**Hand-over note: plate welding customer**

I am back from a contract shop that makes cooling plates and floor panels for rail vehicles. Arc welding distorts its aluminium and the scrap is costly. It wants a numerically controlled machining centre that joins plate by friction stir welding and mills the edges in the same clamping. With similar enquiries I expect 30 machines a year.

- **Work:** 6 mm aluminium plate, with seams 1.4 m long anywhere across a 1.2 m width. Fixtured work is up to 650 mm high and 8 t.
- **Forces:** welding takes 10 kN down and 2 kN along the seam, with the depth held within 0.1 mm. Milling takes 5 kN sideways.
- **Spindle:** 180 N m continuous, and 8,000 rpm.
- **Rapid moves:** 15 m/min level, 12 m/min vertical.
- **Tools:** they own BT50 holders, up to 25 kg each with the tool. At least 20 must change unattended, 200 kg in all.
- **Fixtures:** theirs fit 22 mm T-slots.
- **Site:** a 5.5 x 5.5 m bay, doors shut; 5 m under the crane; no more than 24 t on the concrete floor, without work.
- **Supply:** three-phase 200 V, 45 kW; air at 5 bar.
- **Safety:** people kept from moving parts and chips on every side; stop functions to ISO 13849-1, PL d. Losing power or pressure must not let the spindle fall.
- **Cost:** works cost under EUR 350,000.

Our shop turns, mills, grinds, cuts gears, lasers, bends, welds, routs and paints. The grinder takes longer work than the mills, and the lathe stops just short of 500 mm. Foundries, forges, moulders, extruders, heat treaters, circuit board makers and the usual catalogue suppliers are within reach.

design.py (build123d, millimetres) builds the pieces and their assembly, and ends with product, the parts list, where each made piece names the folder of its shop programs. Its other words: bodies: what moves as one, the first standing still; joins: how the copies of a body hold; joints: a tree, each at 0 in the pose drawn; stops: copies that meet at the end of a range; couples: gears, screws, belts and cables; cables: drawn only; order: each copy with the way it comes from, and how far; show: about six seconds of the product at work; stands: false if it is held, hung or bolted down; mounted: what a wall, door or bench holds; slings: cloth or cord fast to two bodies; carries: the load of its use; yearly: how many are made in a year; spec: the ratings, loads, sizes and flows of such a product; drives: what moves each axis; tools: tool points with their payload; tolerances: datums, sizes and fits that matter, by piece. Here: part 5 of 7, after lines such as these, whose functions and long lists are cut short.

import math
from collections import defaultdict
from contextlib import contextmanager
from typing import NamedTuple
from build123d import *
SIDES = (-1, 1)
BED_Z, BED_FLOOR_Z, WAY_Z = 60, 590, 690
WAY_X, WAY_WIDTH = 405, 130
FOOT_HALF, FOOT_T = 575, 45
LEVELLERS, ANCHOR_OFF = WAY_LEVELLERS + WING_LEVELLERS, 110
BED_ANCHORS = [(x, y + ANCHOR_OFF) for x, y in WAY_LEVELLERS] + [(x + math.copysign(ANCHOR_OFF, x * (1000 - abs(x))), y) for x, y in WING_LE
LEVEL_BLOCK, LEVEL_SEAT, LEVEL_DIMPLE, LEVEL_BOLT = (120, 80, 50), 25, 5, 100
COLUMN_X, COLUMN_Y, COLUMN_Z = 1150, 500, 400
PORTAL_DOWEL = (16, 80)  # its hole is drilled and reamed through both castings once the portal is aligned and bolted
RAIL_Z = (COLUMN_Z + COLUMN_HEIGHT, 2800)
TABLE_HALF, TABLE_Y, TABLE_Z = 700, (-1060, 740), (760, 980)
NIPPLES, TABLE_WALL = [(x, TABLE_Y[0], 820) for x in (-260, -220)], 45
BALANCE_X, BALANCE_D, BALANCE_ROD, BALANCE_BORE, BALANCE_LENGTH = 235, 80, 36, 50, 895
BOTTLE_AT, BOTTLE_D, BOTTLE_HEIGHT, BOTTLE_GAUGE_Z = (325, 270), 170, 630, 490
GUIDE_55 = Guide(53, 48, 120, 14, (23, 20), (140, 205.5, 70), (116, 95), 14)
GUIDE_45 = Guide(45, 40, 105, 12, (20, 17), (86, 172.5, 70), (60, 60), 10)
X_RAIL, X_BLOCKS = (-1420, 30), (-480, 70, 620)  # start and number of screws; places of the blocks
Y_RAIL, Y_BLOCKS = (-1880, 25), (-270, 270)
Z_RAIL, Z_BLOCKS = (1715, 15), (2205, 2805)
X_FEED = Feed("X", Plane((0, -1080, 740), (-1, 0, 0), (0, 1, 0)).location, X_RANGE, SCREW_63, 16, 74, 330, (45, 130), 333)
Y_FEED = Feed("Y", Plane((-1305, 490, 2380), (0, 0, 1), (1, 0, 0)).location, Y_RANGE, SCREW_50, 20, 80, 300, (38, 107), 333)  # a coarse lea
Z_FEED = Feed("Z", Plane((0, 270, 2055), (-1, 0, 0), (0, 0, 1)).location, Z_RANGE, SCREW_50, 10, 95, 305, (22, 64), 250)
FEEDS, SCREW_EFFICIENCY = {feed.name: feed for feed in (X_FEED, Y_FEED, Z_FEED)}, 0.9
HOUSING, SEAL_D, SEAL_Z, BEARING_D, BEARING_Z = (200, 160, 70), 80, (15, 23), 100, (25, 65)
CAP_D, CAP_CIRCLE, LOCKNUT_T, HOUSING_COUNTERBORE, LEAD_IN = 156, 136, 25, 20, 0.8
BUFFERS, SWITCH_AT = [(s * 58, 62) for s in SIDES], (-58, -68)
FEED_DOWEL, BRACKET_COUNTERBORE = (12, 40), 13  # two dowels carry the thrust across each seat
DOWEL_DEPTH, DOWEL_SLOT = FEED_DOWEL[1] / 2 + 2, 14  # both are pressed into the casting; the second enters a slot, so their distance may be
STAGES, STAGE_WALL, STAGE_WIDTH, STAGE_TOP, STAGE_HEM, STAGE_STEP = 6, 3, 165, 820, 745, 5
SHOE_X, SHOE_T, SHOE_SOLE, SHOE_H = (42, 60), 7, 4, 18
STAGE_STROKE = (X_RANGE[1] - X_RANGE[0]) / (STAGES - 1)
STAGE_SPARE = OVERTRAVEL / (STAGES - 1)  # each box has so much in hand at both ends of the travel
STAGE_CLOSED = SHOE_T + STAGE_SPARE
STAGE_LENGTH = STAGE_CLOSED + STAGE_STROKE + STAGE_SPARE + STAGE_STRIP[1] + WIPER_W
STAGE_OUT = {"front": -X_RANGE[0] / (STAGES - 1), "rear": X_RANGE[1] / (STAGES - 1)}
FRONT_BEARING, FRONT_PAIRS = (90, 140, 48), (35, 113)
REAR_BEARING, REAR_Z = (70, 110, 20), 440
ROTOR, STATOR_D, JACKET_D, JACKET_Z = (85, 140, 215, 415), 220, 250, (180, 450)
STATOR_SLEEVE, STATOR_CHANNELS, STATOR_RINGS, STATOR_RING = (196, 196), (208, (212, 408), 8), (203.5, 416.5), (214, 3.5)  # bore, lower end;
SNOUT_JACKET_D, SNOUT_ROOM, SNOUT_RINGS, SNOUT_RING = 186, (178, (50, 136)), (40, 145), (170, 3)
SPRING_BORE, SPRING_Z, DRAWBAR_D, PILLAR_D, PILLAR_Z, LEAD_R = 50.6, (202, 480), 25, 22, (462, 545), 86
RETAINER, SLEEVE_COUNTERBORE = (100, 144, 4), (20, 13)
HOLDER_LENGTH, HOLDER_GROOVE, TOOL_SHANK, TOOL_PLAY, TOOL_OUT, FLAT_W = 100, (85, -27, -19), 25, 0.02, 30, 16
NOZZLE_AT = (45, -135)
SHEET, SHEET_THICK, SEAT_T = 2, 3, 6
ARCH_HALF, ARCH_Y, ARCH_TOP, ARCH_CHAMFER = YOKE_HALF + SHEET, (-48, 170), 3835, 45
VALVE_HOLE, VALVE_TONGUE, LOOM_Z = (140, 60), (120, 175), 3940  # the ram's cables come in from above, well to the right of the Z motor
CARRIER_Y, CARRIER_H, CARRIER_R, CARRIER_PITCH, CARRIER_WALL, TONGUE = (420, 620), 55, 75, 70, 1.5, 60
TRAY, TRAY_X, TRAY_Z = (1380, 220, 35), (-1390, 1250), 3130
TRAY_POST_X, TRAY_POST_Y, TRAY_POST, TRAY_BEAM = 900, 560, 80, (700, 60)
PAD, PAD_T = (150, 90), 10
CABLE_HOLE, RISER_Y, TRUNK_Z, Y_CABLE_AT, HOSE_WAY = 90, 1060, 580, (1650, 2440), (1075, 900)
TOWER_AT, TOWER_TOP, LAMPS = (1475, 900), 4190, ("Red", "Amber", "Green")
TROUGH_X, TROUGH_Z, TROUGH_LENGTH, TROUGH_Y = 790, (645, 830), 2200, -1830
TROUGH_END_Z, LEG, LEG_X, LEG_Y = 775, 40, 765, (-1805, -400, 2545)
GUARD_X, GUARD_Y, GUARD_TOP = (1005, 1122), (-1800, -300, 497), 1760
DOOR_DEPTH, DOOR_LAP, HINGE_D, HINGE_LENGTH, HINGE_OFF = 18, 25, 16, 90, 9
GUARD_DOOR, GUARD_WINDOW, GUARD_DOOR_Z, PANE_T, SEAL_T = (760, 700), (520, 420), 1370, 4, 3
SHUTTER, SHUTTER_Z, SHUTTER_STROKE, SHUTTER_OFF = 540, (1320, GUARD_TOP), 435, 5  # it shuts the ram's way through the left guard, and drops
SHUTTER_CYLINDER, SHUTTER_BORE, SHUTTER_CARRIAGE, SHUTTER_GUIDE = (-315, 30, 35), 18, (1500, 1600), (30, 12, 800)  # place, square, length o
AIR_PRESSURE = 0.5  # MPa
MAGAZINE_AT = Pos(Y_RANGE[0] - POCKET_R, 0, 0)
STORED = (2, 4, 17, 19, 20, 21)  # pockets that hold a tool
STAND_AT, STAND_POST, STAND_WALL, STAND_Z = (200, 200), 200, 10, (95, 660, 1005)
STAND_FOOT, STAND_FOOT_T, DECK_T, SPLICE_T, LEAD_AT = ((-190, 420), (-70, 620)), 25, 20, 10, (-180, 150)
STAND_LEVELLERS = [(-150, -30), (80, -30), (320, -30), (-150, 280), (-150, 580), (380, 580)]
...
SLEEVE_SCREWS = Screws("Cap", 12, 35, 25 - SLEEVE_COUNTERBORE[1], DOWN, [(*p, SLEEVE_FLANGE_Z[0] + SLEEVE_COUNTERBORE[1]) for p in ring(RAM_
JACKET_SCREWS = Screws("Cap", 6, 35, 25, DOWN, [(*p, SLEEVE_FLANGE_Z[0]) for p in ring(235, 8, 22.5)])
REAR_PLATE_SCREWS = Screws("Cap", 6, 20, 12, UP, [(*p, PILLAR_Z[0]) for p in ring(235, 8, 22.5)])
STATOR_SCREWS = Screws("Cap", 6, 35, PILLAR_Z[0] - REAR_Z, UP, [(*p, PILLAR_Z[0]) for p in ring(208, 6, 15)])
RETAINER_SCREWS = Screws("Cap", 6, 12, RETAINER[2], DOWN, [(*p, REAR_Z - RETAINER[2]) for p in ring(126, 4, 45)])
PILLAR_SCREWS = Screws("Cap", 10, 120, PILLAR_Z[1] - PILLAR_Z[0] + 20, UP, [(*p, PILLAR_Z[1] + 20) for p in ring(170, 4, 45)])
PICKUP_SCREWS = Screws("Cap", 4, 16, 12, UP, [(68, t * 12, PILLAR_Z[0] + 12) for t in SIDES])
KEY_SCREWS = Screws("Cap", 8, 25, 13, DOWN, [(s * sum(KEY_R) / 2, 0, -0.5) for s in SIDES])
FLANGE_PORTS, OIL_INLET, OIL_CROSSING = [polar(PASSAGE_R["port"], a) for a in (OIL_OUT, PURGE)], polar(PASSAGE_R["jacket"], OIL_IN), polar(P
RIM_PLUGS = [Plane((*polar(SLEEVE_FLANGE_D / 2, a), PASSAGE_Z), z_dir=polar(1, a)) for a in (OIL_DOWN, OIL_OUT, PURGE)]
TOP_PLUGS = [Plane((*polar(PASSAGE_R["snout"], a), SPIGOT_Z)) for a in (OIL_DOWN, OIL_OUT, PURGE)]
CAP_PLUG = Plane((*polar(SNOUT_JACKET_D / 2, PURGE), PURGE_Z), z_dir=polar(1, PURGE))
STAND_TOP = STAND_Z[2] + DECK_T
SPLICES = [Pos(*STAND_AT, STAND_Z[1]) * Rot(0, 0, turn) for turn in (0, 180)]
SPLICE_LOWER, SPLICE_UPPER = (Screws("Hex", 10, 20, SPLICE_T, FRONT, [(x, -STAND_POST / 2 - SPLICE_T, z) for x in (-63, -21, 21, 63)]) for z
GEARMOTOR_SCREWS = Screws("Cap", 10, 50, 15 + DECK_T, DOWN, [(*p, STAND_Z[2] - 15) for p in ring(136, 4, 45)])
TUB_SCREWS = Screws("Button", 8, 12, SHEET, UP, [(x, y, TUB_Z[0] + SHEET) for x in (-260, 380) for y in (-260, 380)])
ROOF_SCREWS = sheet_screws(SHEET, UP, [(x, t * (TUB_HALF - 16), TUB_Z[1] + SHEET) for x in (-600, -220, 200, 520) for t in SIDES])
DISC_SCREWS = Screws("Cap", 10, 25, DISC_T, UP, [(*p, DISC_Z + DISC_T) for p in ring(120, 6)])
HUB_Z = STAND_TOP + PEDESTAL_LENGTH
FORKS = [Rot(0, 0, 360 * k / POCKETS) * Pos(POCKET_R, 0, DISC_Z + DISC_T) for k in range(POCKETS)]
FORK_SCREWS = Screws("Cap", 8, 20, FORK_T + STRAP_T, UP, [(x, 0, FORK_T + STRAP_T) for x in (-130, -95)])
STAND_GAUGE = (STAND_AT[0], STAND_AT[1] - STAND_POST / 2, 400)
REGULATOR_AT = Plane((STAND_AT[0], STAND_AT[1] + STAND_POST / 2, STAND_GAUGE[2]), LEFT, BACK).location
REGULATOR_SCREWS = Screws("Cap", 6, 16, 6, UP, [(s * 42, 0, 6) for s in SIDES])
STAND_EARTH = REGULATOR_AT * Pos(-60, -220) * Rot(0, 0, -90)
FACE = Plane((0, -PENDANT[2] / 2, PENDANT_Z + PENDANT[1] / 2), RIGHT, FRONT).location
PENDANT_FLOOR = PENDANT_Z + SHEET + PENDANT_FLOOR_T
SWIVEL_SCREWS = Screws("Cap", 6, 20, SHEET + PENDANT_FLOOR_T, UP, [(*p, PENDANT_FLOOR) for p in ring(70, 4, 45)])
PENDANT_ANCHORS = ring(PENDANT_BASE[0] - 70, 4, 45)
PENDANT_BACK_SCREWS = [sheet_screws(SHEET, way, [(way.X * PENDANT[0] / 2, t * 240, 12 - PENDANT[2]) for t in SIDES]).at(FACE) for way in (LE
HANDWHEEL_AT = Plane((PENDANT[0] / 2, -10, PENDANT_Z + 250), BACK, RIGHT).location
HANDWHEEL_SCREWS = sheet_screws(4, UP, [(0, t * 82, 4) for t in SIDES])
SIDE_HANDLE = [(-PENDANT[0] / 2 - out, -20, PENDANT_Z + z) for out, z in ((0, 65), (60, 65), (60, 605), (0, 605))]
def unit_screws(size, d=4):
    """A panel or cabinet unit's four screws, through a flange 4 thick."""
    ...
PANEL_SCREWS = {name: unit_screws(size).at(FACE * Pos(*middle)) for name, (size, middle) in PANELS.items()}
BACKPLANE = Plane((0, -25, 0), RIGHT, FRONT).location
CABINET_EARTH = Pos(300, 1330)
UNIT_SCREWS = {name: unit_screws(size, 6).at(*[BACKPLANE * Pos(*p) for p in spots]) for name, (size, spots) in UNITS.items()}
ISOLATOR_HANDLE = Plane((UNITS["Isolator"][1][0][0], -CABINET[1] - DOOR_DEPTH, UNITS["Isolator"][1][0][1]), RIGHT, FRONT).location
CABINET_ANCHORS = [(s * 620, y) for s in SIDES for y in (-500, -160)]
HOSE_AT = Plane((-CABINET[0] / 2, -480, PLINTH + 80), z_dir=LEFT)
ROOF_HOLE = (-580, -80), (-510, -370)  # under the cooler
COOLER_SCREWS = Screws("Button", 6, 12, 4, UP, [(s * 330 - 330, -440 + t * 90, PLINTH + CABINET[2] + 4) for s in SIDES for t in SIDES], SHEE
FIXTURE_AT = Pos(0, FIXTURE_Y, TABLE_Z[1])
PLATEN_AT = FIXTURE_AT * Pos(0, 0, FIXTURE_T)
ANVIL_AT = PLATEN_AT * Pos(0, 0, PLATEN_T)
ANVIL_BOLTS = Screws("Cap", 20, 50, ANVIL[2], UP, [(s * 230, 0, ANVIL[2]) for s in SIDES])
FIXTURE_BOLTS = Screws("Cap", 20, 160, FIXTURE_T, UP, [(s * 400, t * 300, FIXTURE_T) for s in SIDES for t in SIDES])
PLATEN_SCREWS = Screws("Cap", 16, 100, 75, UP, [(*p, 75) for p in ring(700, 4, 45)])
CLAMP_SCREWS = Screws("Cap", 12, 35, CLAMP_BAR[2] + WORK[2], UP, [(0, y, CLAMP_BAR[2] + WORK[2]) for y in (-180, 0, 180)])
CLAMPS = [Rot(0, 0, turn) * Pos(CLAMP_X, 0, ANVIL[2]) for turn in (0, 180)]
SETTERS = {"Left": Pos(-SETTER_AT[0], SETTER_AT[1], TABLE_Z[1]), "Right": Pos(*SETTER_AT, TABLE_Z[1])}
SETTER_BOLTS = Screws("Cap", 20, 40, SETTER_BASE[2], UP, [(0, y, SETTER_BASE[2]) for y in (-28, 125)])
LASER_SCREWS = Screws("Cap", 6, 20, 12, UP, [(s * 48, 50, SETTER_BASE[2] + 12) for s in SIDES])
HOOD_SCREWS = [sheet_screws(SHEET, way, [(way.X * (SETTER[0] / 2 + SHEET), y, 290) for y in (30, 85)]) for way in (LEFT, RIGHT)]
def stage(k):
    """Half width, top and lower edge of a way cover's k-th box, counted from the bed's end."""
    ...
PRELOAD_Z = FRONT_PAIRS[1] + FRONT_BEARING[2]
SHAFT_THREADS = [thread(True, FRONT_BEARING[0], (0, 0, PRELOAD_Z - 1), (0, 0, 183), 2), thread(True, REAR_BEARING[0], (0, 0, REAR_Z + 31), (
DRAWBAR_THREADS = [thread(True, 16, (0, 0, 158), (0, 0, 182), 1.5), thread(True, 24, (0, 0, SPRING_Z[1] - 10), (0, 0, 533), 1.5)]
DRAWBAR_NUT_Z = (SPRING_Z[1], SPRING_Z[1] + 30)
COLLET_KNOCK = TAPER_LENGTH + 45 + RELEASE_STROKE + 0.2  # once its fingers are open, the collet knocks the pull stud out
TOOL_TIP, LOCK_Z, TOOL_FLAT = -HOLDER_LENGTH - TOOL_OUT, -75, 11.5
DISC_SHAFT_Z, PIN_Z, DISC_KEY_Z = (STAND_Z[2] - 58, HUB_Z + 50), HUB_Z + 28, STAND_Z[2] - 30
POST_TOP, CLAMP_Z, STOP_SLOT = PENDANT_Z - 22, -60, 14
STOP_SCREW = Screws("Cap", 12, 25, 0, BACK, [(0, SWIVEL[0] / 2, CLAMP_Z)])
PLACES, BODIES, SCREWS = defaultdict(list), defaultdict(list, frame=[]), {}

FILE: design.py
JOINS, JOINTS, STOPS, COUPLES, DRIVES, SLINGS, MOUNTED, ORDER = [], [], [], [], [], [], [], []
SCOPE, BENCH = [("frame", HOME)], [ORDER]


@contextmanager
def on(body=None, at=HOME):
    """What is put inside belongs to this body, and its places and ways are measured from at."""
    SCOPE.append((body or SCOPE[-1][0], SCOPE[-1][1] * at))
    yield
    SCOPE.pop()


@contextmanager
def aside(name, way, travel):
    """What is put inside is built on the bench, and then comes in as one."""
    BENCH.append([])
    yield
    name = f"{name} {1 + sum('group' in step for step in ORDER)}"
    ORDER.append({"group": name, "steps": BENCH.pop()})
    fit([f"@{name}"], way, travel)


def point(p):
    return [round(v, 3) for v in (SCOPE[-1][1] * Pos(p)).position]


def heading(way):
    return [round(v, 6) for v in (SCOPE[-1][1] * Pos(way)).position - SCOPE[-1][1].position]


def place(name, *places, body=None):
    names = []
    for at in places or (HOME,):
        PLACES[name].append(SCOPE[-1][1] * at)
        names.append(f"{name}-{len(PLACES[name])}")
    BODIES[body or SCOPE[-1][0]].extend(names)
    return names


def fit(copies, way=None, travel=0):
    BENCH[-1].append({"put": copies, **({"from": heading(way), "travel": travel} if travel else {})})
    return copies


def put(name, way=None, travel=0, *places, body=None):
    return fit(place(name, *places, body=body), way, travel)


def screw(*patterns, sunk=0):
    copies = []
    for p in patterns:
        SCREWS[p.name] = p
        copies += put(p.name, p.way, p.length + sunk + 2, *[Plane(s, z_dir=p.way).location for s in p.seats])
    return copies


def join(how, copies, *others):
    JOINS.extend([a, b, how] for a in copies for group in others for b in group)
    return copies


def join_each(how, copies, others):
    JOINS.extend([a, b, how] for a, b in zip(copies, others))
    return copies


def clinch_nuts(sheet, *patterns):
    """Pressed into the far side of a sheet."""
    for p in patterns:
        join("press", put(f"Clinch nut M{p.d}", -p.way, 3, *[Plane(Vector(s) - p.way * (p.grip + p.sheet), z_dir=-p.way).location for s in p.seats]), sheet)
    return sheet


def clinch_standoffs(sheet, size, at):
    with on(at=at):
        join("press", put("Clinch standoff", DOWN, STANDOFF + 4, *[Pos(x, y, -STANDOFF - SHEET) for x, y, _ in board_screws(size).seats]), sheet)


def anchors(name, travel, foot, spots):
    return join("rests", put(f"{name} anchor", UP, travel, *[Pos(*p) for p in spots]), foot)  # each is set in the concrete, and its nut clamps the foot


def earth_stud(sheet, at, d=6):
    """A stud of its own, with a lug under a locking nut."""
    lug, _, t, _ = LUGS[d]
    with on(at=at):
        join("press", put(lug.replace("lug", "stud"), DOWN, 2 * d + 2, Pos(0, 0, -SHEET)), sheet)
        put(lug, UP, 2 * d)
        put(f"Nut M{d}", UP, 2 * d, Pos(0, 0, t))


def earth_screw(at, d=6):
    with on(at=at):
        put(LUGS[d][0], UP, 5)
        screw(EARTH_SCREWS[d])


def dowels(holder, spots, way):
    """Pressed in by half their length."""
    join("press", put("Feed dowel", way, DOWEL_DEPTH, *[Plane(Vector(p) - way * FEED_DOWEL[1] / 2, z_dir=way).location for p in spots]), holder)
    return holder


def with_nut_dowels(carriage, feed):
    with on(at=bracket_at(feed)):
        return dowels(carriage, bracket_dowels(feed), FRONT)


def joint(name, kind, moves, at, axis, **more):
    JOINTS.append({"name": name, "type": kind, "on": SCOPE[-1][0], "moves": moves, "at": point(at), "axis": heading(axis), **more})


def bearing(name, z, turns, way=UP, travel=200):
    """Gives the inner ring, which is on the body that turns."""
    inner, outer = place(f"{name} inner ring", Pos(0, 0, z), body=turns), place(f"{name} outer ring", Pos(0, 0, z))
    fit(inner + outer, way, travel)
    return inner


def levelling_screws(spots, top):
    seats = [(*p, LEVEL_BLOCK[2] - LEVEL_DIMPLE + LEVEL_BOLT) for p in spots]
    put("Nut M24", UP, 30, *[Pos(*p, top) for p in spots])
    return screw(Screws("Hex", 24, LEVEL_BOLT, 0, UP, seats))


def levelling_blocks(spots):
    pads = put("Levelling block", UP, 60, *[Pos(*p) for p in spots])
    MOUNTED.extend(pads)  # they are grouted to the floor
    return pads


def guides(name, guide, places, rail, screws, spots, carriage):
    put(f"{name} rail", screws.way, 60, *places)
    screw(screws, sunk=guide.bore[1])
    length = rail[1] * guide.pitch
    for spot in spots:  # the blocks slide on from the far end
        along = (places[0] * Pos(UP)).position - places[0].position
        put(f"Guide block {guide.block[0]}", along, rail[0] + length - spot + guide.block[1], *blocks(places, rail, [spot]), body=carriage)


def feed_drive(feed, base, carriage, **more):
    name, s, turns, nut_at = feed.name, feed.screw, f"{feed.name} screw", Pos(0, 0, feed.nut_z)
    with on(at=feed.at):
        dowels(base, [(end * Pos(p)).position for end in ends(feed._replace(at=HOME)) for p in HOUSING_DOWELS], BACK)
        with aside(f"{name} drive", BACK, 400):
            shaft, nut = place(f"{name} ball screw", body=turns), place(f"{name} ball nut", nut_at, body=carriage)
            fit(shaft + nut)
            with on(carriage, nut_at):
                put(f"{name} nut bracket", DOWN, feed.nut_z + 200)
                screw(nut_screws(feed))
            for end in ends(feed._replace(at=HOME)):
                with on(at=end):
                    with aside("screw support", UP, 160):
                        housing = put("Bearing housing")
                        join("press", put(f"Shaft seal {s.land}", UP, 70), housing)
                        put("Buffer", DOWN, 15, *[Pos(*p) for p in BUFFERS])
                        put("Limit switch", DOWN, 30, Pos(*SWITCH_AT))
                    bearing(f"Screw bearing {s.journal}", BEARING_Z[0], turns)
                    put(f"Locknut M{s.journal}", UP, 80, Pos(0, 0, BEARING_Z[1]), body=turns)
                    if end.position.Z == 0:
                        put("Bearing cap", UP, 40)
                        screw(CAP_SCREWS)
            with on(at=Pos(0, 0, feed.span)):
                coupling = put("Coupling", UP, 50, body=turns)
                put("Coupling housing", UP, 120)
                put("Motor plate", UP, 10)
                screw(LANTERN_SCREWS, sunk=10)
                motor, rotor = place(f"{name} motor"), place(f"{name} motor rotor", body=turns)
                fit(motor + rotor, UP, 90)
                screw(MOTOR_SCREWS)
                join("clamp", coupling, shaft, rotor)
        screw(HOUSING_SCREWS.at(*ends(feed._replace(at=HOME))), sunk=35)
        joint(name, "slide", carriage, (0, 0, feed.nut_z), UP, range=list(feed.travel), **more)
        joint(turns, "hinge", turns, (0, 0, 0), UP)
    rated, peak = (round(torque * 2000 * math.pi * SCREW_EFFICIENCY / feed.lead, -2) for torque in feed.torque)
    COUPLES.append({"follows": turns, "drive": name, "ratio": -360 / feed.lead, "between": shaft + nut, "unit": True})
    DRIVES.append({"joint": name, "by": motor + rotor, "rated": rated, "peak": peak, "speed": feed.speed, "brake": feed is Z_FEED})


def door(name, kind, size, at, wall, window=None, swing=100, mullion=None):
    with on(at=at):
        axis = (-size[0] / 2 - HINGE_OFF, 0, HINGE_OFF)
        hinges = [Pos(axis) * Pos(0, t * (size[1] / 2 - 110)) for t in SIDES]
        pins, knuckles = place("Hinge pin", *hinges), place("Hinge knuckle", *hinges, body=name)
        for pair in zip(pins, knuckles):
            fit(list(pair), UP, 20)
        if mullion:
            put("Door catch", UP, 20, Pos(size[0] / 2 - 14, 0))
            screw(catch_screws(size))
        with on(name), aside("door", UP, 60):
            leaf = put(f"{kind} door")
            if window:
                join("glue", put(f"{kind} pane", DOWN, 20, Pos(*window)), leaf)
                join("glue", put(f"{kind} window seal", UP, 10, Pos(*window)), leaf)
                put("Door latch", UP, 60, latch_at(size))
                screw(LATCH_SCREWS.at(latch_at(size)))
            put("Door handle", UP, 10, Pos(size[0] / 2 - 52, 0))
            screw(handle_screws(size))
            if mullion:
                earth_stud(leaf, DOOR_EARTH)
                lock, insert = place("Door lock", LOCK_AT), place("Door lock insert", LOCK_AT, body=f"{name} lock")
                fit(lock + insert, UP, 30)
                join("clamp", lock, leaf)  # a ring nut clamps it on the sheet
            if kind == "Isolator":
                join("clamp", put("Isolator handle", UP, 45, at.inverse() * ISOLATOR_HANDLE), leaf)  # a ring nut clamps it on the sheet
        join("weld", pins, wall)  # the hinges are welded on before the paint, and the finished door is hung on its pins
        join("weld", knuckles, leaf)
        held = {"holds_by": "hand"}  # it swings freely once the guard lock has let go of its latch
        if mullion:
            with on(name, LOCK_AT):
                with on(f"{name} lock"):
                    cam, inward = place("Lock cam"), Vector(heading(DOWN * 150))
                    across = (CABINET_AT * Pos(*[sum(span) / 2 for span in ROOF_HOLE], point((0, 0, 0))[2])).position - Vector(point((0, 0, 0))) - inward
                    BENCH[-1].append({"put": cam, "path": [list(inward), list(across), [0, 0, 900]]})  # it is fitted while the door stands open
                    screw(CAM_SCREW)
                joint(f"{name} lock", "hinge", f"{name} lock", (0, 0, 0), UP, range=[0, 90], holds_by=lock + insert)
            held = {"holds_by": cam + mullion, "after": {f"{name} lock": 90}}
        joint(name, "hinge", name, axis, FRONT, range=[0, swing], **held)


def guard_lock(size, at):
    with on(at=at * latch_at(size)):
        put("Guard lock", (DOWN + BACK).normalized(), 450)
        screw(GUARD_LOCK_SCREWS)


def board(name, size, at):
    with on(at=at):
        put(name, UP, 10)
        screw(board_screws(size))


def way_covers(end, s):
    """Each box rides on its shoes, and by its wiper on the box before. The next one's shoes push it shut, and its wiper draws it out."""
    out, carrier, stack = STAGE_OUT[end], "frame", f"{end} {'left' if s < 0 else 'right'} cover"
    for k in range(STAGES):
        body = "frame" if k == 0 else "table" if k == STAGES - 1 else f"{stack} {k}"
        at = STACKS[end, s] * Pos(0, k * (STAGE_CLOSED + out), 0)
        with on(body, at), aside("way cover", UP, 200):
            shell = put(f"Way cover {k + 1}")
            wall = join("weld", put(f"Way cover wall {k + 1}", BACK, 10), shell)
            join("weld", put("Way cover strip", DOWN, 120, Pos(0, 0, stage(k)[1])) if k else put("Way cover end", FRONT, 10), shell)
            if body == "table":
                drag = Pos(0, SHEET_THICK, 0) if end == "front" else Pos(0, STAGE_LENGTH, 0) * Rot(0, 0, 180)
                join("weld", put("Way cover bracket", UP, 10, drag), shell)
            join("clamp", put("Way cover shoe", DOWN, SHOE_H, *[Pos(t * sum(SHOE_X) / 2, STAGE_LENGTH + STAGE_WALL / 2, WAY_Z) for t in SIDES]), wall)
            if k:
                join("glue", put(f"Way wiper {k + 1}", DOWN, 130), shell)
        if k == 0:
            screw(STACK_SCREWS.at(at))
        elif body != "table":
            with on(carrier, at):  # no load but the table moves it, by way of the boxes between, over the whole of X
                joint(body, "slide", body, (0, STAGE_LENGTH, WAY_Z), BACK, range=[-out - STAGE_SPARE, STAGE_STROKE - out + STAGE_SPARE], holds_by="load", after={"X": STAGE_OUT["rear"] - STAGE_OUT["front"]})
            carrier = body


def build_bed():
    pads = levelling_blocks(LEVELLERS)
    with aside("bed", UP, 100):
        bed = put("Bed")
        join_each("rests", levelling_screws(LEVELLERS, BED_Z + FOOT_T), pads)
    anchors("Bed", 150, bed, BED_ANCHORS)
    build_troughs()
    guides("X", GUIDE_55, X_GUIDES, X_RAIL, X_RAIL_SCREWS, X_BLOCKS, "table")
    feed_drive(X_FEED, bed, "table")
    put("Screw roof", UP, 50)
    screw(SCREW_ROOF_SCREWS.at(*ends(X_FEED)))
    put("Screw shield", UP, 200)
    screw(SHIELD_SCREWS)
    join_each("press", put("Column", UP, 100, *COLUMNS), put("Cable bush", BACK, 15, *[at * COLUMN_HOLE.location for at in COLUMNS]))
    screw(COLUMN_BOLTS.at(*COLUMNS))
    join("press", put("Portal dowel", UP, PORTAL_DOWEL[1] + 2, *[at * Pos(x, y, z - PORTAL_DOWEL[1]) for at in COLUMNS for x, y, z in COLUMN_DOWELS]), bed)
    for d, at in BED_EARTHS.items():
        earth_screw(at, d)


def build_troughs():
    for s, places in zip(SIDES[::-1], (TROUGHS[:2], TROUGHS[2:])):
        legs = [Pos(s * LEG_X, y) for y in LEG_Y]
        pads = put("Foot pad", UP, 20, *legs)
        MOUNTED.extend(pads)
        for pad, at in zip(pads, legs):
            anchors("Leg", 80, [pad], [(p.X, p.Y) for p in PAD_SCREWS.at(at).seats])
        posts = join_each("weld", put("Trough leg", UP, 20, *[at * Pos(0, 0, PAD_T) for at in legs]), pads)
        for k, at in enumerate(places):
            with aside("trough", UP, 250):
                trough = put("Trough", None, 0, at)
                if k == 0:
                    clinch_nuts(trough, *[screws.at(wall_place(wall, s)) for wall, screws in LIP_SCREWS.items()])
                    join("weld", put("Guard foot", RIGHT * s, 10, GUARD_FEET[s]), trough)
                y = TROUGH_Y - SHEET_THICK / 2 if k == 0 else TROUGH_Y + 2 * TROUGH_LENGTH + SHEET_THICK / 2
                join("weld", put("Trough end", BACK * SIDES[k], 10, Pos(0, y) * Rot(0, 0, 90 - 90 * s)), trough)
            join("weld", trough, posts[2:] if k else posts[:2])
            screw(TROUGH_SCREWS.at(at))


def build_guards():
    for s in SIDES[::-1]:
        with aside("guard", UP, 1200):
            with on(at=wall_place("front", s)):
                front = clinch_nuts(put("Front guard wall"), GUARD_ANGLE_SCREWS.at(*GUARD_ANGLES))
            step = join("weld", put("Guard step", RIGHT * s, 10, Pos(0, GUARD_Y[1] - SHEET / 2) * Rot(0, 0, 90 - 90 * s)), front)
            rear = join("weld", put("Rear guard wall" if s > 0 else "Gate wall", BACK, 10, wall_place("rear", s)), front, step)
            cleat_z = COLUMN_Z + sum(p[2] for p in CLEAT_SCREWS.seats) / 2
            join("weld", put("Guard cleat", RIGHT * s, 10, Pos(s * COLUMN_X, COLUMN_Y, cleat_z) * Rot(0, 90 - 90 * s, 0)), rear)
            join("weld", put(f"{'Left' if s < 0 else 'Right'} guard post", FRONT, 100), front)
            with on(at=wall_place("front", s)):
                put("Guard angle", LEFT, 20, *GUARD_ANGLES)
                screw(GUARD_ANGLE_SCREWS.at(*GUARD_ANGLES))
                guard_lock(GUARD_DOOR, GUARD_DOOR_AT)
        screw(*[screws.at(wall_place(k, s)) for k, screws in LIP_SCREWS.items()], CLEAT_SCREWS.at(COLUMNS[s > 0]), POST_SCREWS[s])
        door(f"{'left' if s < 0 else 'right'} guard door", "Guard", GUARD_DOOR, wall_place("front", s) * GUARD_DOOR_AT, front, (0, 0))
    for column, at in zip(COLUMNS, COLUMN_COVERS):
        with on(at=column * at):
            put("Column cover", UP, 20)
            screw(COLUMN_COVER_SCREWS)
    with on(at=SHUTTER_AT):
        with aside("shutter", UP, 40):
            cylinder = fit(place("Shutter cylinder") + place("Shutter carriage", body="shutter"))
            with on("shutter"):
                put("Shutter", DOWN, 20)
                screw(SHUTTER_SCREWS)
        screw(SHUTTER_CYLINDER_SCREWS)
        put("Shutter guide", RIGHT, 40)
        screw(SHUTTER_GUIDE_SCREWS)
        joint("shutter", "slide", "shutter", (SHUTTER_CYLINDER[0], sum(SHUTTER_CARRIAGE) / 2, SHUTTER_CYLINDER[1] / 2), FRONT, range=[0, SHUTTER_STROKE])
    push = round(AIR_PRESSURE * math.pi * SHUTTER_BORE ** 2 / 4)  # too little to hurt a hand
    DRIVES.append({"joint": "shutter", "by": cylinder, "rated": push, "peak": push, "speed": 500})


def t_nuts(bolts, at, way, travel, turn=0):
    """One by one along their slots, the farthest first."""
    for x, y, _ in sorted((tuple(Vector(s)) for s in bolts.seats), key=lambda s: Vector(s).dot(way)):
        put("T-nut", way, travel, at * Pos(x, y) * Rot(0, 0, turn))


def build_table():
    for end, s in STACKS:
        way_covers(end, s)
    with on("table"):
        with aside("table", UP, 1100):
            table = with_nut_dowels(put("Table"), X_FEED)
        for screws in (X_BLOCK_SCREWS, X_NUT_SCREWS):
            screw(screws, sunk=TABLE_Z[1] - screws.seats[0].Z)
            join("press", put("Plug", UP, 10, *[Pos(p.X, p.Y, TABLE_Z[1]) for p in screws.seats]), table)
        put("Grease nipple", FRONT, 10, *[Plane(p, z_dir=FRONT).location for p in NIPPLES])
        for at in TABLE_ENDS:
            screw(DRAG_SCREWS.at(*[at * Pos(s * WAY_X, 0, 0) for s in SIDES]))
            put("Gutter", UP, 120, at)
            screw(GUTTER_SCREWS.at(at))
        t_nuts(FIXTURE_BOLTS, FIXTURE_AT, FRONT, 1400)
        put("Fixture base", UP, 100, FIXTURE_AT)
        screw(FIXTURE_BOLTS.at(FIXTURE_AT))
        put("Platen", UP, 100, PLATEN_AT)
        screw(PLATEN_SCREWS.at(PLATEN_AT), sunk=25)
        t_nuts(ANVIL_BOLTS, ANVIL_AT, RIGHT, 700, 90)
        with on(at=ANVIL_AT):
            put("Anvil", UP, 50)
            screw(ANVIL_BOLTS)
            for at in CLAMPS:
                put("Workpiece", UP, 50, at)
            put("Clamp bar", UP, 50, *CLAMPS)
            screw(CLAMP_SCREWS.at(*CLAMPS))
        for hand, at in SETTERS.items():
            with on(at=at):
                t_nuts(SETTER_BOLTS, HOME, FRONT, 300)
                with aside("tool setter", UP, 50):
                    base = put("Setter base")
                    clinch_nuts(join("weld", put("Setter stand", UP, 20), base), *HOOD_SCREWS)
                    put("Laser head", BACK, 130)
                    screw(LASER_SCREWS)
                screw(SETTER_BOLTS)
                put(f"{hand} setter hood", FRONT, 130)
                screw(*HOOD_SCREWS)

def build_spindle():
    front, rear = "Spindle bearing pair", "Spindle rear bearing"
    shaft = put("Spindle shaft", body="spindle")
    join("press", bearing(front, FRONT_PAIRS[0], "spindle", travel=480), shaft)
    put("Inner spacer", UP, 430, body="spindle")
    put("Outer spacer", UP, 430)
    join("press", bearing(front, FRONT_PAIRS[1], "spindle", travel=400), shaft)
    put("Locknut M90", UP, 350, Pos(0, 0, PRELOAD_Z), body="spindle")
    with aside("sleeve", UP, 480):
        put("Spindle sleeve")
        for mouth in RIM_PLUGS + TOP_PLUGS:  # set in with thread sealant
            put("Set screw M8x8", mouth.z_dir, 10, mouth.location)
        with aside("snout jacket", DOWN, 130):
            jacket = put("Snout jacket")
            for z, way in zip(SNOUT_RINGS, (DOWN, UP)):
                join("press", put("Snout O-ring", way, 15, Pos(0, 0, z)), jacket)
    with aside("nose cap", DOWN, 50):
        put("Nose cap")
        put("Set screw M8x8", CAP_PLUG.z_dir, 10, CAP_PLUG.location)
    screw(NOSE_CAP_SCREWS)
    rotor = join("press", put("Spindle rotor", UP, 300, body="spindle"), shaft)
    put("Transfer tube", UP, 10, Pos(*OIL_CROSSING, JACKET_Z[0]))
    put("Motor jacket", UP, 330)
    screw(JACKET_SCREWS)
    put("Transfer tube", UP, 10, Pos(*OIL_INLET, JACKET_Z[1]))
    with aside("stator", UP, 320):
        put("Rear bearing plate")
        join("press", bearing(rear, REAR_Z, "spindle", DOWN, 25), shaft)
        put("Bearing retainer", DOWN, 10)
        screw(RETAINER_SCREWS)
        with aside("sealed stator", DOWN, 20):
            stator = put("Spindle stator")
            for z, way in zip(STATOR_RINGS, (DOWN, UP)):
                join("press", put("Stator O-ring", way, 30, Pos(0, 0, z)), stator)
        screw(STATOR_SCREWS)
    screw(REAR_PLATE_SCREWS)
    put("Hose fitting", UP, 10, Pos(*OIL_INLET, PILLAR_Z[0]), *[Pos(*p, JACKET_Z[0]) for p in FLANGE_PORTS])
    with on("spindle"):
        put("Encoder wheel", UP, 50)
        put("Locknut M70", UP, 40, Pos(0, 0, REAR_Z + REAR_BEARING[2] + 12))
        with aside("drawbar", UP, 350):
            put("Drawbar")
            put("Drawbar nut", UP, 70)
            put("Thin nut M24", UP, 30, Pos(0, 0, DRAWBAR_NUT_Z[1]))
            put("Disc springs", DOWN, 340)
            put("Spring seat", DOWN, 50)
        collet = put("Collet", DOWN, 200)  # run up to the drawbar's shoulder with threadlocker
        put("Drive key", DOWN, 30, HOME, Rot(0, 0, 180))
        screw(KEY_SCREWS, sunk=14)
    put("Encoder head", UP, 20)
    screw(PICKUP_SCREWS)
    put("Pillar", UP, 20, *[Pos(x, y) for x, y, _ in PILLAR_SCREWS.seats])
    put("Release cylinder", UP, 20)
    screw(PILLAR_SCREWS)
    joint("spindle", "hinge", "spindle", (0, 0, 0), UP)
    DRIVES.append({"joint": "spindle", "by": stator + rotor, "rated": 210, "peak": 250, "speed": 60000})
    return collet


def tool():
    holder = put("Tool holder")
    put("Welding tool", DOWN, 60)
    put("Set screw M12x20", FRONT, 22, Plane((0, -TOOL_FLAT - 20, LOCK_Z), z_dir=FRONT).location)
    return holder


def build_head():
    with on("saddle"), aside("head", FRONT, 300):
        feed_drive(Z_FEED, with_nut_dowels(put("Saddle"), Y_FEED), "ram")
        with on("ram"):
            with aside("ram", FRONT, 500):
                with_nut_dowels(put("Ram"), Z_FEED)
                guides("Z", GUIDE_45, Z_GUIDES, Z_RAIL, Z_RAIL_SCREWS, Z_BLOCKS, "saddle")
                with on(at=SPINDLE_AT):
                    with aside("spindle", DOWN, 520):
                        collet = build_spindle()
                    screw(SLEEVE_SCREWS, sunk=SLEEVE_COUNTERBORE[1])
                    put("Air nozzle", DOWN, 20, Pos(*NOZZLE_AT))
            screw(Z_NUT_SCREWS, sunk=60)
        screw(Z_BLOCK_SCREWS)
        put("Left carrier seat", BACK, 20)
        screw(SEAT_SCREWS["Left"])
    with on("saddle"):
        screw(Y_BLOCK_SCREWS, Y_NUT_SCREWS, sunk=110)
        put("Saddle shelf", UP, 30, *SHELVES)
        screw(SHELF_SCREWS_BOTH)
        for s, at in zip(SIDES, CYLINDERS):
            fit(place("Balance cylinder", at) + place("Balance rod", at, body="ram"), UP, BALANCE_LENGTH + 20)
            screw(CYLINDER_SCREWS.at(at))
            put("Floating joint", UP, 25, at, body="ram")
            with on(at=Pos(s * BOTTLE_AT[0], BOTTLE_AT[1], SHELF_Z)):
                put("Accumulator", UP, 25)
                put("Pressure gauge", FRONT, 15, Plane((0, -BOTTLE_D / 2 - 5, BOTTLE_GAUGE_Z), RIGHT, FRONT).location)
    with on("ram"):
        put("Yoke", UP, 50)
        screw(YOKE_SCREWS, ROD_SCREWS.at(*CYLINDERS))
        put("Loom plug", UP, 30)
        screw(LOOM_PLUG_SCREWS)
        put("Valve block", UP, 20)
        screw(VALVE_SCREWS)
        put("Standoff", UP, 8, *[YOKE_BOARD * Pos(x, y) for x, y, _ in board_screws(SENSOR_BOARD).seats])
        board("Sensor board", SENSOR_BOARD, YOKE_BOARD)
        with aside("valve cover back", BACK, 5):
            join("press", put("Valve cover back"), put("Cable bush", UP, 15, Pos(*VALVE_HOLE, ARCH_TOP)))
        put("Right carrier seat", BACK, 10)
        screw(SEAT_SCREWS["Right"], ARCH_BACK_SCREW)
        with aside("hood", UP, 400):
            arch = put("Valve cover")
            wall = join("weld", put("Valve cover front", FRONT, 10), arch)
            hood = join("weld", put("Hood", FRONT, 10), wall)
            join("weld", put("Hood lid", UP, 110), hood)
        screw(*ARCH_SCREWS)
    with on("spindle", SPINDLE_AT), aside("tool", DOWN, 160):
        join("snap", tool(), collet)


def build_portal():
    rail = put("Crossrail", UP, 100)
    screw(RAIL_BOLTS.at(*COLUMNS))
    join_each("press", put("Portal dowel", UP, PORTAL_DOWEL[1] + 2, *[at * RAIL_DOWEL * Pos(0, 0, -PORTAL_DOWEL[1]) for at in COLUMNS]), ["Column-1", "Column-2"])
    join("press", put("Cable bush", UP, 15, Pos(*HOSE_WAY, RAIL_Z[1])), rail)
    put("Bellows guide", FRONT, 20, *BELLOWS_GUIDES)
    screw(BELLOWS_GUIDE_SCREWS.at(*BELLOWS_GUIDES))
    put("Tie plate", FRONT, 20, *[column * at for column in COLUMNS for at in TIES])
    screw(*[screws.at(*TIES).at(*COLUMNS) for screws in (TIE_LOWER, TIE_UPPER)])
    guides("Y", GUIDE_55, Y_GUIDES, Y_RAIL, Y_RAIL_SCREWS, Y_BLOCKS, "saddle")
    feed_drive(Y_FEED, rail, "saddle", after={"shutter": SHUTTER_STROKE})
    build_head()
    for hand, (x, way) in RAIL_ENDS.items():
        plate = put("Rail end plate", way, 20, Pos(x - SHEET_THICK * (x < 0), 0))
        screw(END_PLATE_SCREWS[hand])
        clinch_nuts(plate, BELLOWS_OUTER[hand])
        bellows = put(f"{hand} bellows", FRONT, 600)
        screw(BELLOWS_OUTER[hand])
        with on("saddle"):
            screw(BELLOWS_INNER[hand])
        SLINGS.append([*bellows, "frame", "saddle"])  # its pleats fold, and open to four fifths of their flat length at most
    with on("saddle"):
        put("Head cover", FRONT, 560)
        screw(*HEAD_SCREWS)
    for at in JUNCTIONS:
        with on(at=at):
            with aside("junction box", BACK, 20):
                box = clinch_nuts(put("Junction box"), TERMINAL_SCREWS)
                clinch_standoffs(box, SENSOR_BOARD, JUNCTION_BOARD)
                earth_stud(box, JUNCTION_EARTH)
                join("press", box, put("Cable bush", BACK, 15, JUNCTION_HOLES[1].location))
                put("Terminal strip", UP, 130)
                screw(TERMINAL_SCREWS)
                board("Sensor board", SENSOR_BOARD, JUNCTION_BOARD)
            screw(JUNCTION_SCREWS)
            join("press", box, put("Cable bush", BACK, 15, Pos(0, SHEET) * JUNCTION_HOLES[0].location * Rot(180, 0, 0)))
            with aside("junction lid", UP, 30):
                earth_stud(clinch_nuts(put("Junction lid"), *JUNCTION_LID_SCREWS), LID_EARTH)
            screw(*JUNCTION_LID_SCREWS)
    for s, hand, pad, tray in zip(SIDES, RAIL_ENDS, TRAY_PADS, TRAYS):
        beam_z = TRAY_Z - SHEET_THICK - TRAY_BEAM[1] / 2
        foot = put("Foot pad", UP, 20, pad)
        screw(PAD_SCREWS.at(pad))
        with aside("tray", UP, 50):
            post = join("weld", put("Tray post", None, 0, pad * Pos(0, 0, PAD_T)), foot)
            beam = join("weld", put("Tray beam", UP, 10, Pos(s * (TRAY_POST_X - TRAY_POST / 2), TRAY_POST_Y, beam_z) * Rot(0, 90 * s, 0)), post)
            clinch_nuts(join("weld", put("Carrier tray", UP, 50, tray), beam), CARRIER_SCREWS[hand][0])
        carrier, moves = put(f"{hand} carrier", UP, 100), "saddle" if s < 0 else "ram"
        screw(CARRIER_SCREWS[hand][0], sunk=CARRIER_H)
        with on(moves):
            screw(CARRIER_SCREWS[hand][1], sunk=CARRIER_H)
        SLINGS.append([*carrier, "frame", moves])
    lamps = [name for k, colour in enumerate(LAMPS) for name in place(f"{colour} lamp", Pos(*TOWER_AT, TOWER_TOP - 50 * (k + 1)))]
    fit(place("Signal tower", TOWER_PAD) + lamps, UP, 20)
    screw(PAD_SCREWS.at(TOWER_PAD))


def build_magazine():
    pads = levelling_blocks(STAND_LEVELLERS)
    with aside("stand", UP, 20):
        foot = put("Stand foot")
        join("weld", put("Lower stand post", UP, 10), foot)
        join_each("rests", levelling_screws(STAND_LEVELLERS, STAND_Z[0]), pads)
        put("Air gauge", FRONT, 15, Plane(STAND_GAUGE, RIGHT, FRONT).location)
        put("Air regulator", BACK, 10, REGULATOR_AT)
        screw(REGULATOR_SCREWS.at(REGULATOR_AT))
        earth_screw(STAND_EARTH)
        for at in SPLICES:
            with on(at=at):
                put("Splice plate", FRONT, 10)
                screw(SPLICE_LOWER)
        post = put("Upper stand post", UP, 70)
        screw(*[SPLICE_UPPER.at(at) for at in SPLICES])
        join("weld", put("Stand deck", UP, 10), post)
    anchors("Stand", 1200, foot, STAND_ANCHORS)
    with aside("tub", UP, 20):
        tub = clinch_nuts(put("Magazine tub"), ROOF_SCREWS)
        join("weld", put("Magazine end", LEFT, 10, Pos(TUB_X[0] - SHEET, 0)), tub)
        gate = join("weld", put("Magazine gate", RIGHT, 10, Pos(TUB_X[1], 0)), tub)
        near, far = (join("weld", put("Magazine tunnel", RIGHT, 10, Pos(sum(TUNNEL_X) / 2, 0) * Rot(0, 0, turn)), gate) for turn in (180, 0))
        join("weld", near, far)
        join("clamp", put("Emergency stop", RIGHT, 45, Pos(TUB_X[1], 0) * MAGAZINE_STOP.location), gate)  # a ring nut clamps it on the sheet
        guard_lock(MAGAZINE_DOOR, MAGAZINE_DOOR_AT)
    screw(TUB_SCREWS)
    join("press", put("Hose bush", UP, 15, Pos(*LEAD_AT, TUB_Z[0] + SHEET)), tub)
    with aside("pedestal", UP, 720):
        put("Pedestal", None, 0, Pos(0, 0, STAND_TOP))
        lower = bearing("Disc bearing", STAND_TOP, "disc", DOWN, 30)
        shaft = put("Disc shaft", UP, 450, body="disc")
        join("press", shaft, lower, bearing("Disc bearing", HUB_Z - PEDESTAL_BEARING[2], "disc", UP, 80))
        hub = put("Disc hub", UP, 60, body="disc")
        join("press", put("Dowel pin", RIGHT, 75, Pos(-35, 0, PIN_Z) * Rot(0, 90, 0), body="disc"), hub)
        put("Disc key", RIGHT, 10, body="disc")
    motor, output = place("Magazine gearmotor"), place("Gearmotor output", body="disc")
    fit(motor + output, DOWN, 60)
    screw(GEARMOTOR_SCREWS, sunk=420)
    with on("disc"):
        with aside("disc", UP, 330):
            put("Tool disc")
            forks = put("Tool fork", UP, 20, *FORKS)
            put("Fork strap", UP, 20, *FORKS)
            screw(FORK_SCREWS.at(*FORKS))
            for k in STORED:
                with on(at=FORKS[k] * Pos(0, 0, FORK_T - HOLDER_GROOVE[2])), aside("tool", RIGHT, 90):
                    join("snap", tool(), forks[k:k + 1])
        screw(DISC_SCREWS)
    with aside("roof", UP, 10):
        roof = put("Magazine roof")
        join("weld", put("Cable duct", UP, 10, Pos(*DUCT_AT, TUB_Z[1] + SHEET)), roof)
        join("press", put("Hose bush", DOWN, 15, Pos(*DUCT_AT, TUB_Z[1]) * Rot(180, 0, 0)), roof)
    screw(ROOF_SCREWS)
    door("magazine door", "Magazine", MAGAZINE_DOOR, MAGAZINE_DOOR_AT, tub, MAGAZINE_WINDOW_AT)
    joint("magazine", "hinge", "disc", (0, 0, DISC_Z), UP)
    DRIVES.append({"joint": "magazine", "by": motor + output, "rated": 110, "peak": 330, "speed": 60, "brake": True})


def build_pendant():
    base = put("Pendant base", UP, 20)
    MOUNTED.extend(base)
    anchors("Pendant", 120, base, PENDANT_ANCHORS)
    tube = join("weld", put("Pendant post", UP, 20), base)
    post = join("weld", put("Pendant spigot", UP, 20), tube)
    join("weld", put("Hose gland", BACK, 20, Plane((0, PENDANT_POST[0] / 2, HOSE_Z), z_dir=BACK).location), tube)
    put("Thrust washer", UP, 10)
    with on("pendant"):
        with on(at=Pos(0, 0, PENDANT_Z)):
            put("Pendant swivel", UP, 100)
            clamp = put("Set screw M12x20", FRONT, 22, Plane((0, -PENDANT_POST[0] / 2 - 20, CLAMP_Z), z_dir=FRONT).location)
            stop = screw(STOP_SCREW)
        with aside("pendant case", UP, 20):
            case = clinch_nuts(put("Pendant case"), *PANEL_SCREWS.values(), HANDWHEEL_SCREWS.at(HANDWHEEL_AT))
            join("weld", put("Pendant floor", BACK, 100), case)
            join("weld", put("Handle pad", RIGHT, 10, *[Pos(p) for p in SIDE_HANDLE[::3]]), case)
            join("weld", put("Side handle", LEFT, 10), case)
            join("weld", put("Low handle", DOWN, 10), case)
        screw(SWIVEL_SCREWS)
        for bush_name, x in (("Pendant bush", 0), ("Lead bush", LEAD_HOLE_X)):
            join("press", put(bush_name, UP, 15, Pos(x, 0, PENDANT_FLOOR)), case)
        with on(at=FACE):
            for name, (size, middle) in PANELS.items():
                with on(at=Pos(*middle)):
                    fit(place(name) + (place("Screen") if name == "Display" else []), UP, 50)
                    screw(unit_screws(size))
            for kind, spots in BUTTONS.items():
                join("clamp", put(kind, UP, 45, *[Pos(*p) for p in spots]), case)  # a ring nut clamps each on the sheet
        with on(at=HANDWHEEL_AT):
            put("Handwheel", UP, 10)
            screw(HANDWHEEL_SCREWS)
        with aside("pendant back", BACK, 30):
            clinch_nuts(put("Pendant back"), *PENDANT_BACK_SCREWS)
        screw(*PENDANT_BACK_SCREWS)
    joint("pendant", "hinge", "pendant", (0, 0, PENDANT_Z), UP, range=[-PENDANT_SWING, PENDANT_SWING], holds_by=clamp + post)
    STOPS.extend({"joint": "pendant", "at": s * PENDANT_SWING, "between": stop + post} for s in SIDES)


def build_cabinet():
    plinth = put("Cabinet plinth", UP, 20)
    MOUNTED.extend(plinth)
    anchors("Cabinet", 180, plinth, CABINET_ANCHORS)
    back = join("weld", put("Cabinet back", UP, 20), plinth)
    walls = join("weld", put("Left cabinet side", UP, 20) + put("Right cabinet side", UP, 20), plinth, back)
    with aside("mounting plate", FRONT, 600):
        plate = clinch_nuts(put("Mounting plate"), *UNIT_SCREWS.values())
        earth_stud(plate, BACKPLANE * CABINET_EARTH, 8)
    join("weld", plate, back)
    with aside("mullion", FRONT, 10):
        mullion = clinch_nuts(put("Cabinet mullion"), *[catch_screws(CABINET_DOOR).at(at) for at in CABINET_DOORS])
    join("weld", mullion, plinth)
    clinch_nuts(join("weld", put("Cabinet top", UP, 20), back, walls, mullion), COOLER_SCREWS)
    *ways, mains = [Plane((x, 0, TRUNK_Z), z_dir=BACK).location for x in CABINET_HOLES]
    join("press", put("Cable bush", BACK, 15, *ways), back)
    join("press", put("Hose bush", LEFT, 15, HOSE_AT.location), walls[:1])
    with on(at=mains):
        put("Mains gland", UP, 15)
        put("Gland nut", DOWN, 15, Pos(0, 0, -SHEET - 8))
    for name, (_, spots) in UNITS.items():
        put(name, FRONT, 20, *[BACKPLANE * Pos(*p) for p in spots])
        screw(UNIT_SCREWS[name])
    for hand, kind, at, wall in zip(("left", "right"), ("Isolator", "Cabinet"), CABINET_DOORS, walls):
        door(f"{hand} cabinet door", kind, CABINET_DOOR, at, [wall], swing=179, mullion=mullion)
    put("Cabinet cooler", UP, 20)
    screw(COOLER_SCREWS)


build_bed()
build_guards()
build_table()
with on(at=MAGAZINE_AT):
    build_magazine()
build_portal()
with on(at=PENDANT_AT):
    build_pendant()
with on(at=CABINET_AT):
    build_cabinet()
MOUNTED.extend(put("Hydraulic unit", UP, 50, Pos(*HYDRAULIC_AT)) + put("Oil chiller", UP, 50, Pos(*CHILLER_AT)))  # these only stand on the floor

# ---------------------------------------------------------------- what each piece is

IRON, STEEL, C45, ALLOY = "cast iron", "mild steel S235", "steel C45", "alloy steel 42CrMo4"
CASE_STEEL, WEAR_STEEL = "case-hardening steel 16MnCr5", "wear steel 450 HB"
CREAM, WHITE, SLATE, DARK, BLACK, BLACKENED = "#e8dec6 paint", "#f0eee8 paint", "#4a484e paint", "#322f33 paint", "#19181a paint", "blackened steel"
SPINDLE_MOTOR = "built-in spindle motor, frameless, 200 V 22/26 kW, 210 N m, 10000 rpm, with grooved cooling sleeve and thermistor"
LOCK = "quarter-turn cabinet lock, 22 mm, square key, with clamp ring"
RODLESS = "guided rodless air cylinder, bore 18, stroke 435, with 24 V 5/2 valve and two reed switches"
TOWER, GEARMOTOR = "signal tower with three lamps, 24 V 0.2 A", "hollow-shaft servo gearmotor 200 V 750 W, 50:1, with brake and absolute encoder"


def made(material, finish, **more):
    return {"material": material, "finish": finish, **more}


def bought(name, finish="steel", material="steel", grams=None, **more):
    return {"bought": name, "finish": finish, "material": material, **({"grams": grams} if grams else {}), **more}


def ball_screw(feed, shaft):
    s, (a, b) = feed.screw, (BEARING_Z[1] - 1, BEARING_Z[1] + LOCKNUT_T + 2)
    journals = [thread(True, s.journal, (0, 0, -a), (0, 0, -b), 1.5), thread(True, s.journal, (0, 0, feed.span + a), (0, 0, feed.span + b), 1.5)]
    return bought(f"ground ball screw {s.d}x{feed.lead}, grade C3, with preloaded nut and lubricant cartridge", threads=journals * shaft)


def locknut(d, pitch, t):
    return bought(f"precision locknut M{d}x{pitch} with three locking screws", BLACKENED, threads=[thread(False, d, (0, 0, 0), (0, 0, t), pitch)])


def servo(feed, kilowatts, grams):
    brake = " and 24 V spring brake, 35 N m" * (feed is Z_FEED)
    return bought(f"AC servo motor 200 V {kilowatts} kW, {feed.torque[0]} N m, with absolute encoder{brake}", BLACK, grams=grams)


def wiper(k):
    (half, top, _), hem = stage(k), stage(k - 1)[2]
    return bought(f"way cover wiper profile 10x3, cut {2 * (half + top - hem):.0f} long", "black rubber", "rubber NBR")


def gauge(name):
    return bought(f"{name}, M12x1.5", "#5b585a plastic", "brass", 350, threads=[thread(True, 12, (0, 0, 0), (0, 0, -12), 1.5)])


def button(name, finish, d=22):
    return bought(f"{name}, {d} mm, 24 V 3 A, with clamp ring", finish, "plastic", 45)


def unit(name, grams):
    return bought(name, "grey plastic", "aluminium", grams)


def anchor(d, kind=""):
    return bought(f"{kind}wedge anchor M{d} with washer and nut", "zinc steel")


def copies(name, piece):
    return [at * piece for at in PLACES[name]]


PIECES = {
    # Frame
    "Bed": made(IRON, DARK),
    "Column": made(IRON, CREAM),
    "Column cover": made(STEEL, CREAM),
    "Crossrail": made(IRON, CREAM),
    "Tie plate": made(STEEL, CREAM),
    "Levelling block": made(STEEL, BLACKENED),
    "Table": made(IRON, "cast iron"),
    "Saddle": made(IRON, DARK),
    "Ram": made(IRON, CREAM),
    # Guides and feed drives
    "X rail": bought("roller guide rail, size 55, 3600 long, holes at 120"),
    "Y rail": bought("roller guide rail, size 55, 3000 long, holes at 120"),
    "Z rail": bought("roller guide rail, size 45, 1575 long, holes at 105"),
    "Guide block 140": bought("flanged roller guide block, size 55, preloaded, with wipers and lubricant cartridges", grams=5700, threads=BLOCK_55_SCREWS.threads()),
    "Guide block 86": bought("roller guide block, size 45, preloaded, with wipers and lubricant cartridges", grams=3200, threads=BLOCK_45_SCREWS.threads()),
    "X ball screw": ball_screw(X_FEED, True),
    "X ball nut": ball_screw(X_FEED, False),
    "Y ball screw": ball_screw(Y_FEED, True),
    "Y ball nut": ball_screw(Y_FEED, False),
    "Z ball screw": ball_screw(Z_FEED, True),
    "Z ball nut": ball_screw(Z_FEED, False),
    "X nut bracket": made(STEEL, BLACKENED),
    "Y nut bracket": made(STEEL, BLACKENED),
    "Z nut bracket": made(STEEL, BLACKENED),
    "Bearing housing": made(STEEL, BLACKENED),
    "Bearing cap": made(STEEL, BLACKENED),
    "Coupling housing": made(STEEL, BLACKENED),
    "Motor plate": made(STEEL, BLACKENED),
    "Screw shield": made(STEEL, CREAM),
    "Screw roof": made(STEEL, DARK),
    "Screw bearing 50 inner ring": bought("pair of 60 degree ball screw support bearings 50TAC100, 50x100x40"),

    "Screw bearing 50 outer ring": bought("pair of 60 degree ball screw support bearings 50TAC100, 50x100x40"),
    "Screw bearing 40 inner ring": bought("pair of 60 degree ball screw support bearings BSB4010, 40x100x40"),
    "Screw bearing 40 outer ring": bought("pair of 60 degree ball screw support bearings BSB4010, 40x100x40"),
    "Shaft seal 60": bought("rotary shaft seal 60x80x8", "black rubber", "rubber NBR"),
    "Shaft seal 50": bought("rotary shaft seal 50x80x8", "black rubber", "rubber NBR"),
    "Locknut M50": locknut(50, 1.5, LOCKNUT_T),
    "Locknut M40": locknut(40, 1.5, LOCKNUT_T),
    "Coupling": bought("disc coupling with clamp hubs 82x80, bores 35, 250 N m", "aluminium", "aluminium", 1100),
    "X motor": servo(X_FEED, 7, 29000),
    "X motor rotor": servo(X_FEED, 7, 12000),
    "Y motor": servo(Y_FEED, 4, 25000),
    "Y motor rotor": servo(Y_FEED, 4, 10000),
    "Z motor": servo(Z_FEED, 4, 24000),
    "Z motor rotor": servo(Z_FEED, 4, 9000),
    "Buffer": bought("steel end stop 28x50 with M8 stud, and a polyurethane pad that gives 10", BLACKENED, grams=220, threads=[thread(True, 8, (0, 0, 0), (0, 0, 12))]),
    "Limit switch": bought("side-sensing inductive limit switch M12x1 with locknut, 6 mm range, 24 V, normally closed", "nickel", "brass", 40, threads=[thread(True, 12, (0, 0, 0), (0, 0, 25), 1)]),
    "Grease nipple": bought("grease nipple DIN 71412 A M8x1 with tube union", "zinc steel", threads=[thread(True, 8, (0, 0, 0), (0, 0, -6), 1)]),
    # Way covers, troughs and guards
    "Way cover 1": made(STEEL, "steel"),
    "Way cover 2": made(STEEL, "steel"),
    "Way cover 3": made(STEEL, "steel"),
    "Way cover 4": made(STEEL, "steel"),
    "Way cover 5": made(STEEL, "steel"),
    "Way cover 6": made(STEEL, "steel"),
    "Way cover wall 1": made(STEEL, "steel"),
    "Way cover wall 2": made(STEEL, "steel"),
    "Way cover wall 3": made(STEEL, "steel"),
    "Way cover wall 4": made(STEEL, "steel"),
    "Way cover wall 5": made(STEEL, "steel"),
    "Way cover wall 6": made(STEEL, "steel"),
    "Way cover strip": made(STEEL, "steel"),
    "Way cover end": made(STEEL, "steel"),
    "Way cover bracket": made(STEEL, "steel"),
    "Way cover shoe": bought("clip-on polyurethane slide shoe for 3 mm sheet", "black plastic", "plastic"),
    "Way wiper 2": wiper(1),
    "Way wiper 3": wiper(2),
    "Way wiper 4": wiper(3),
    "Way wiper 5": wiper(4),
    "Way wiper 6": wiper(5),
    "Gutter": made(STEEL, DARK),
    "Trough": made(STEEL, DARK),
    "Trough end": made(STEEL, DARK),
    "Trough leg": made(STEEL, DARK),
    "Foot pad": made(STEEL, DARK),
    "Front guard wall": made(STEEL, CREAM),
    "Rear guard wall": made(STEEL, CREAM),
    "Gate wall": made(STEEL, CREAM),
    "Shutter": made(STEEL, CREAM),
    "Shutter cylinder": bought(RODLESS, "aluminium", "aluminium", 1500, threads=SHUTTER_CYLINDER_SCREWS.threads()),
    "Shutter carriage": bought(RODLESS, "aluminium", "aluminium", 300, threads=SHUTTER_SCREWS.threads()),
    "Shutter guide": bought("polyethylene guide channel 30x12 with M5 inserts, 800 long", "black plastic", "plastic", threads=SHUTTER_GUIDE_SCREWS.threads()),
    "Guard step": made(STEEL, CREAM),
    "Guard angle": made(STEEL, CREAM),
    "Guard cleat": made(STEEL, CREAM),
    "Left guard post": made(STEEL, CREAM),
    "Right guard post": made(STEEL, CREAM),
    "Guard foot": made(STEEL, CREAM),
    "Guard door": made(STEEL, CREAM),
    "Guard pane": made("PC", "clear"),
    "Guard window seal": made("rubber EPDM", "black rubber"),
    "Hinge pin": bought("weld-on hinge 16x90", CREAM),
    "Hinge knuckle": bought("weld-on hinge 16x90", CREAM),
    "Door catch": bought("magnetic door catch, 40 N, with interlock switch, 24 V", "black plastic", "plastic", 40),
    "Guard lock": bought("solenoid guard lock, 2000 N, locked by spring, opened by 24 V 0.3 A, two safety contacts, escape release", "black plastic", "plastic", 450, threads=GUARD_LOCK_SCREWS.threads()),
    "Door latch": bought("tongue for a guard lock, M5", "steel", threads=LATCH_SCREWS.threads()),
    "Door handle": bought("bow handle 10x100, M5", "chrome", threads=handle_screws((104, 0)).threads()),
    # Spindle
    "Spindle shaft": made(CASE_STEEL, "steel", threads=SHAFT_THREADS),
    "Drive key": made(ALLOY, BLACKENED),
    "Spindle sleeve": made(ALLOY, "steel"),
    "Snout jacket": made(STEEL, "steel"),
    "Nose cap": made(C45, "steel"),
    "Motor jacket": made(STEEL, "steel"),
    "Rear bearing plate": made(C45, "steel"),
    "Bearing retainer": made(STEEL, BLACKENED),
    "Inner spacer": made(C45, "steel"),
    "Outer spacer": made(C45, "steel"),
    "Drawbar": made(ALLOY, "steel", threads=DRAWBAR_THREADS),
    "Drawbar nut": made(ALLOY, "steel", threads=[thread(False, 24, *[(0, 0, z) for z in DRAWBAR_NUT_Z], 1.5)]),
    "Spring seat": made(ALLOY, "steel"),
    "Pillar": made(C45, "steel"),
    "Spindle bearing pair inner ring": bought("tandem pair of sealed, greased hybrid spindle bearings HC7018 P4, ceramic balls, light preload, 90x140x48"),
    "Spindle bearing pair outer ring": bought("tandem pair of sealed, greased hybrid spindle bearings HC7018 P4, ceramic balls, light preload, 90x140x48"),
    "Spindle rear bearing inner ring": bought("sealed, greased hybrid cylindrical roller spindle bearing HCN1014 P4, 70x110x20"),
    "Spindle rear bearing outer ring": bought("sealed, greased hybrid cylindrical roller spindle bearing HCN1014 P4, 70x110x20"),
    "Locknut M90": locknut(90, 2, 20),
    "Locknut M70": locknut(70, 2, 18),
    "Spindle stator": bought(SPINDLE_MOTOR, "copper", grams=36000, threads=STATOR_SCREWS.threads()),
    "Spindle rotor": bought(SPINDLE_MOTOR, grams=14500),
    "Encoder wheel": bought("encoder gear wheel, 256 teeth, bore 70"),
    "Encoder head": bought("magnetic encoder head, 5 V sine", "black plastic", "plastic", 60),
    "Disc springs": bought("stack of 34 x 3 disc springs DIN 2093 50x25.4x2.5, 20 kN as fitted", BLACKENED),
    "Collet": bought("drawbar gripper for BT50 pull studs", material="spring steel", threads=[thread(False, 16, (0, 0, 180), (0, 0, COLLET_KNOCK), 1.5)]),
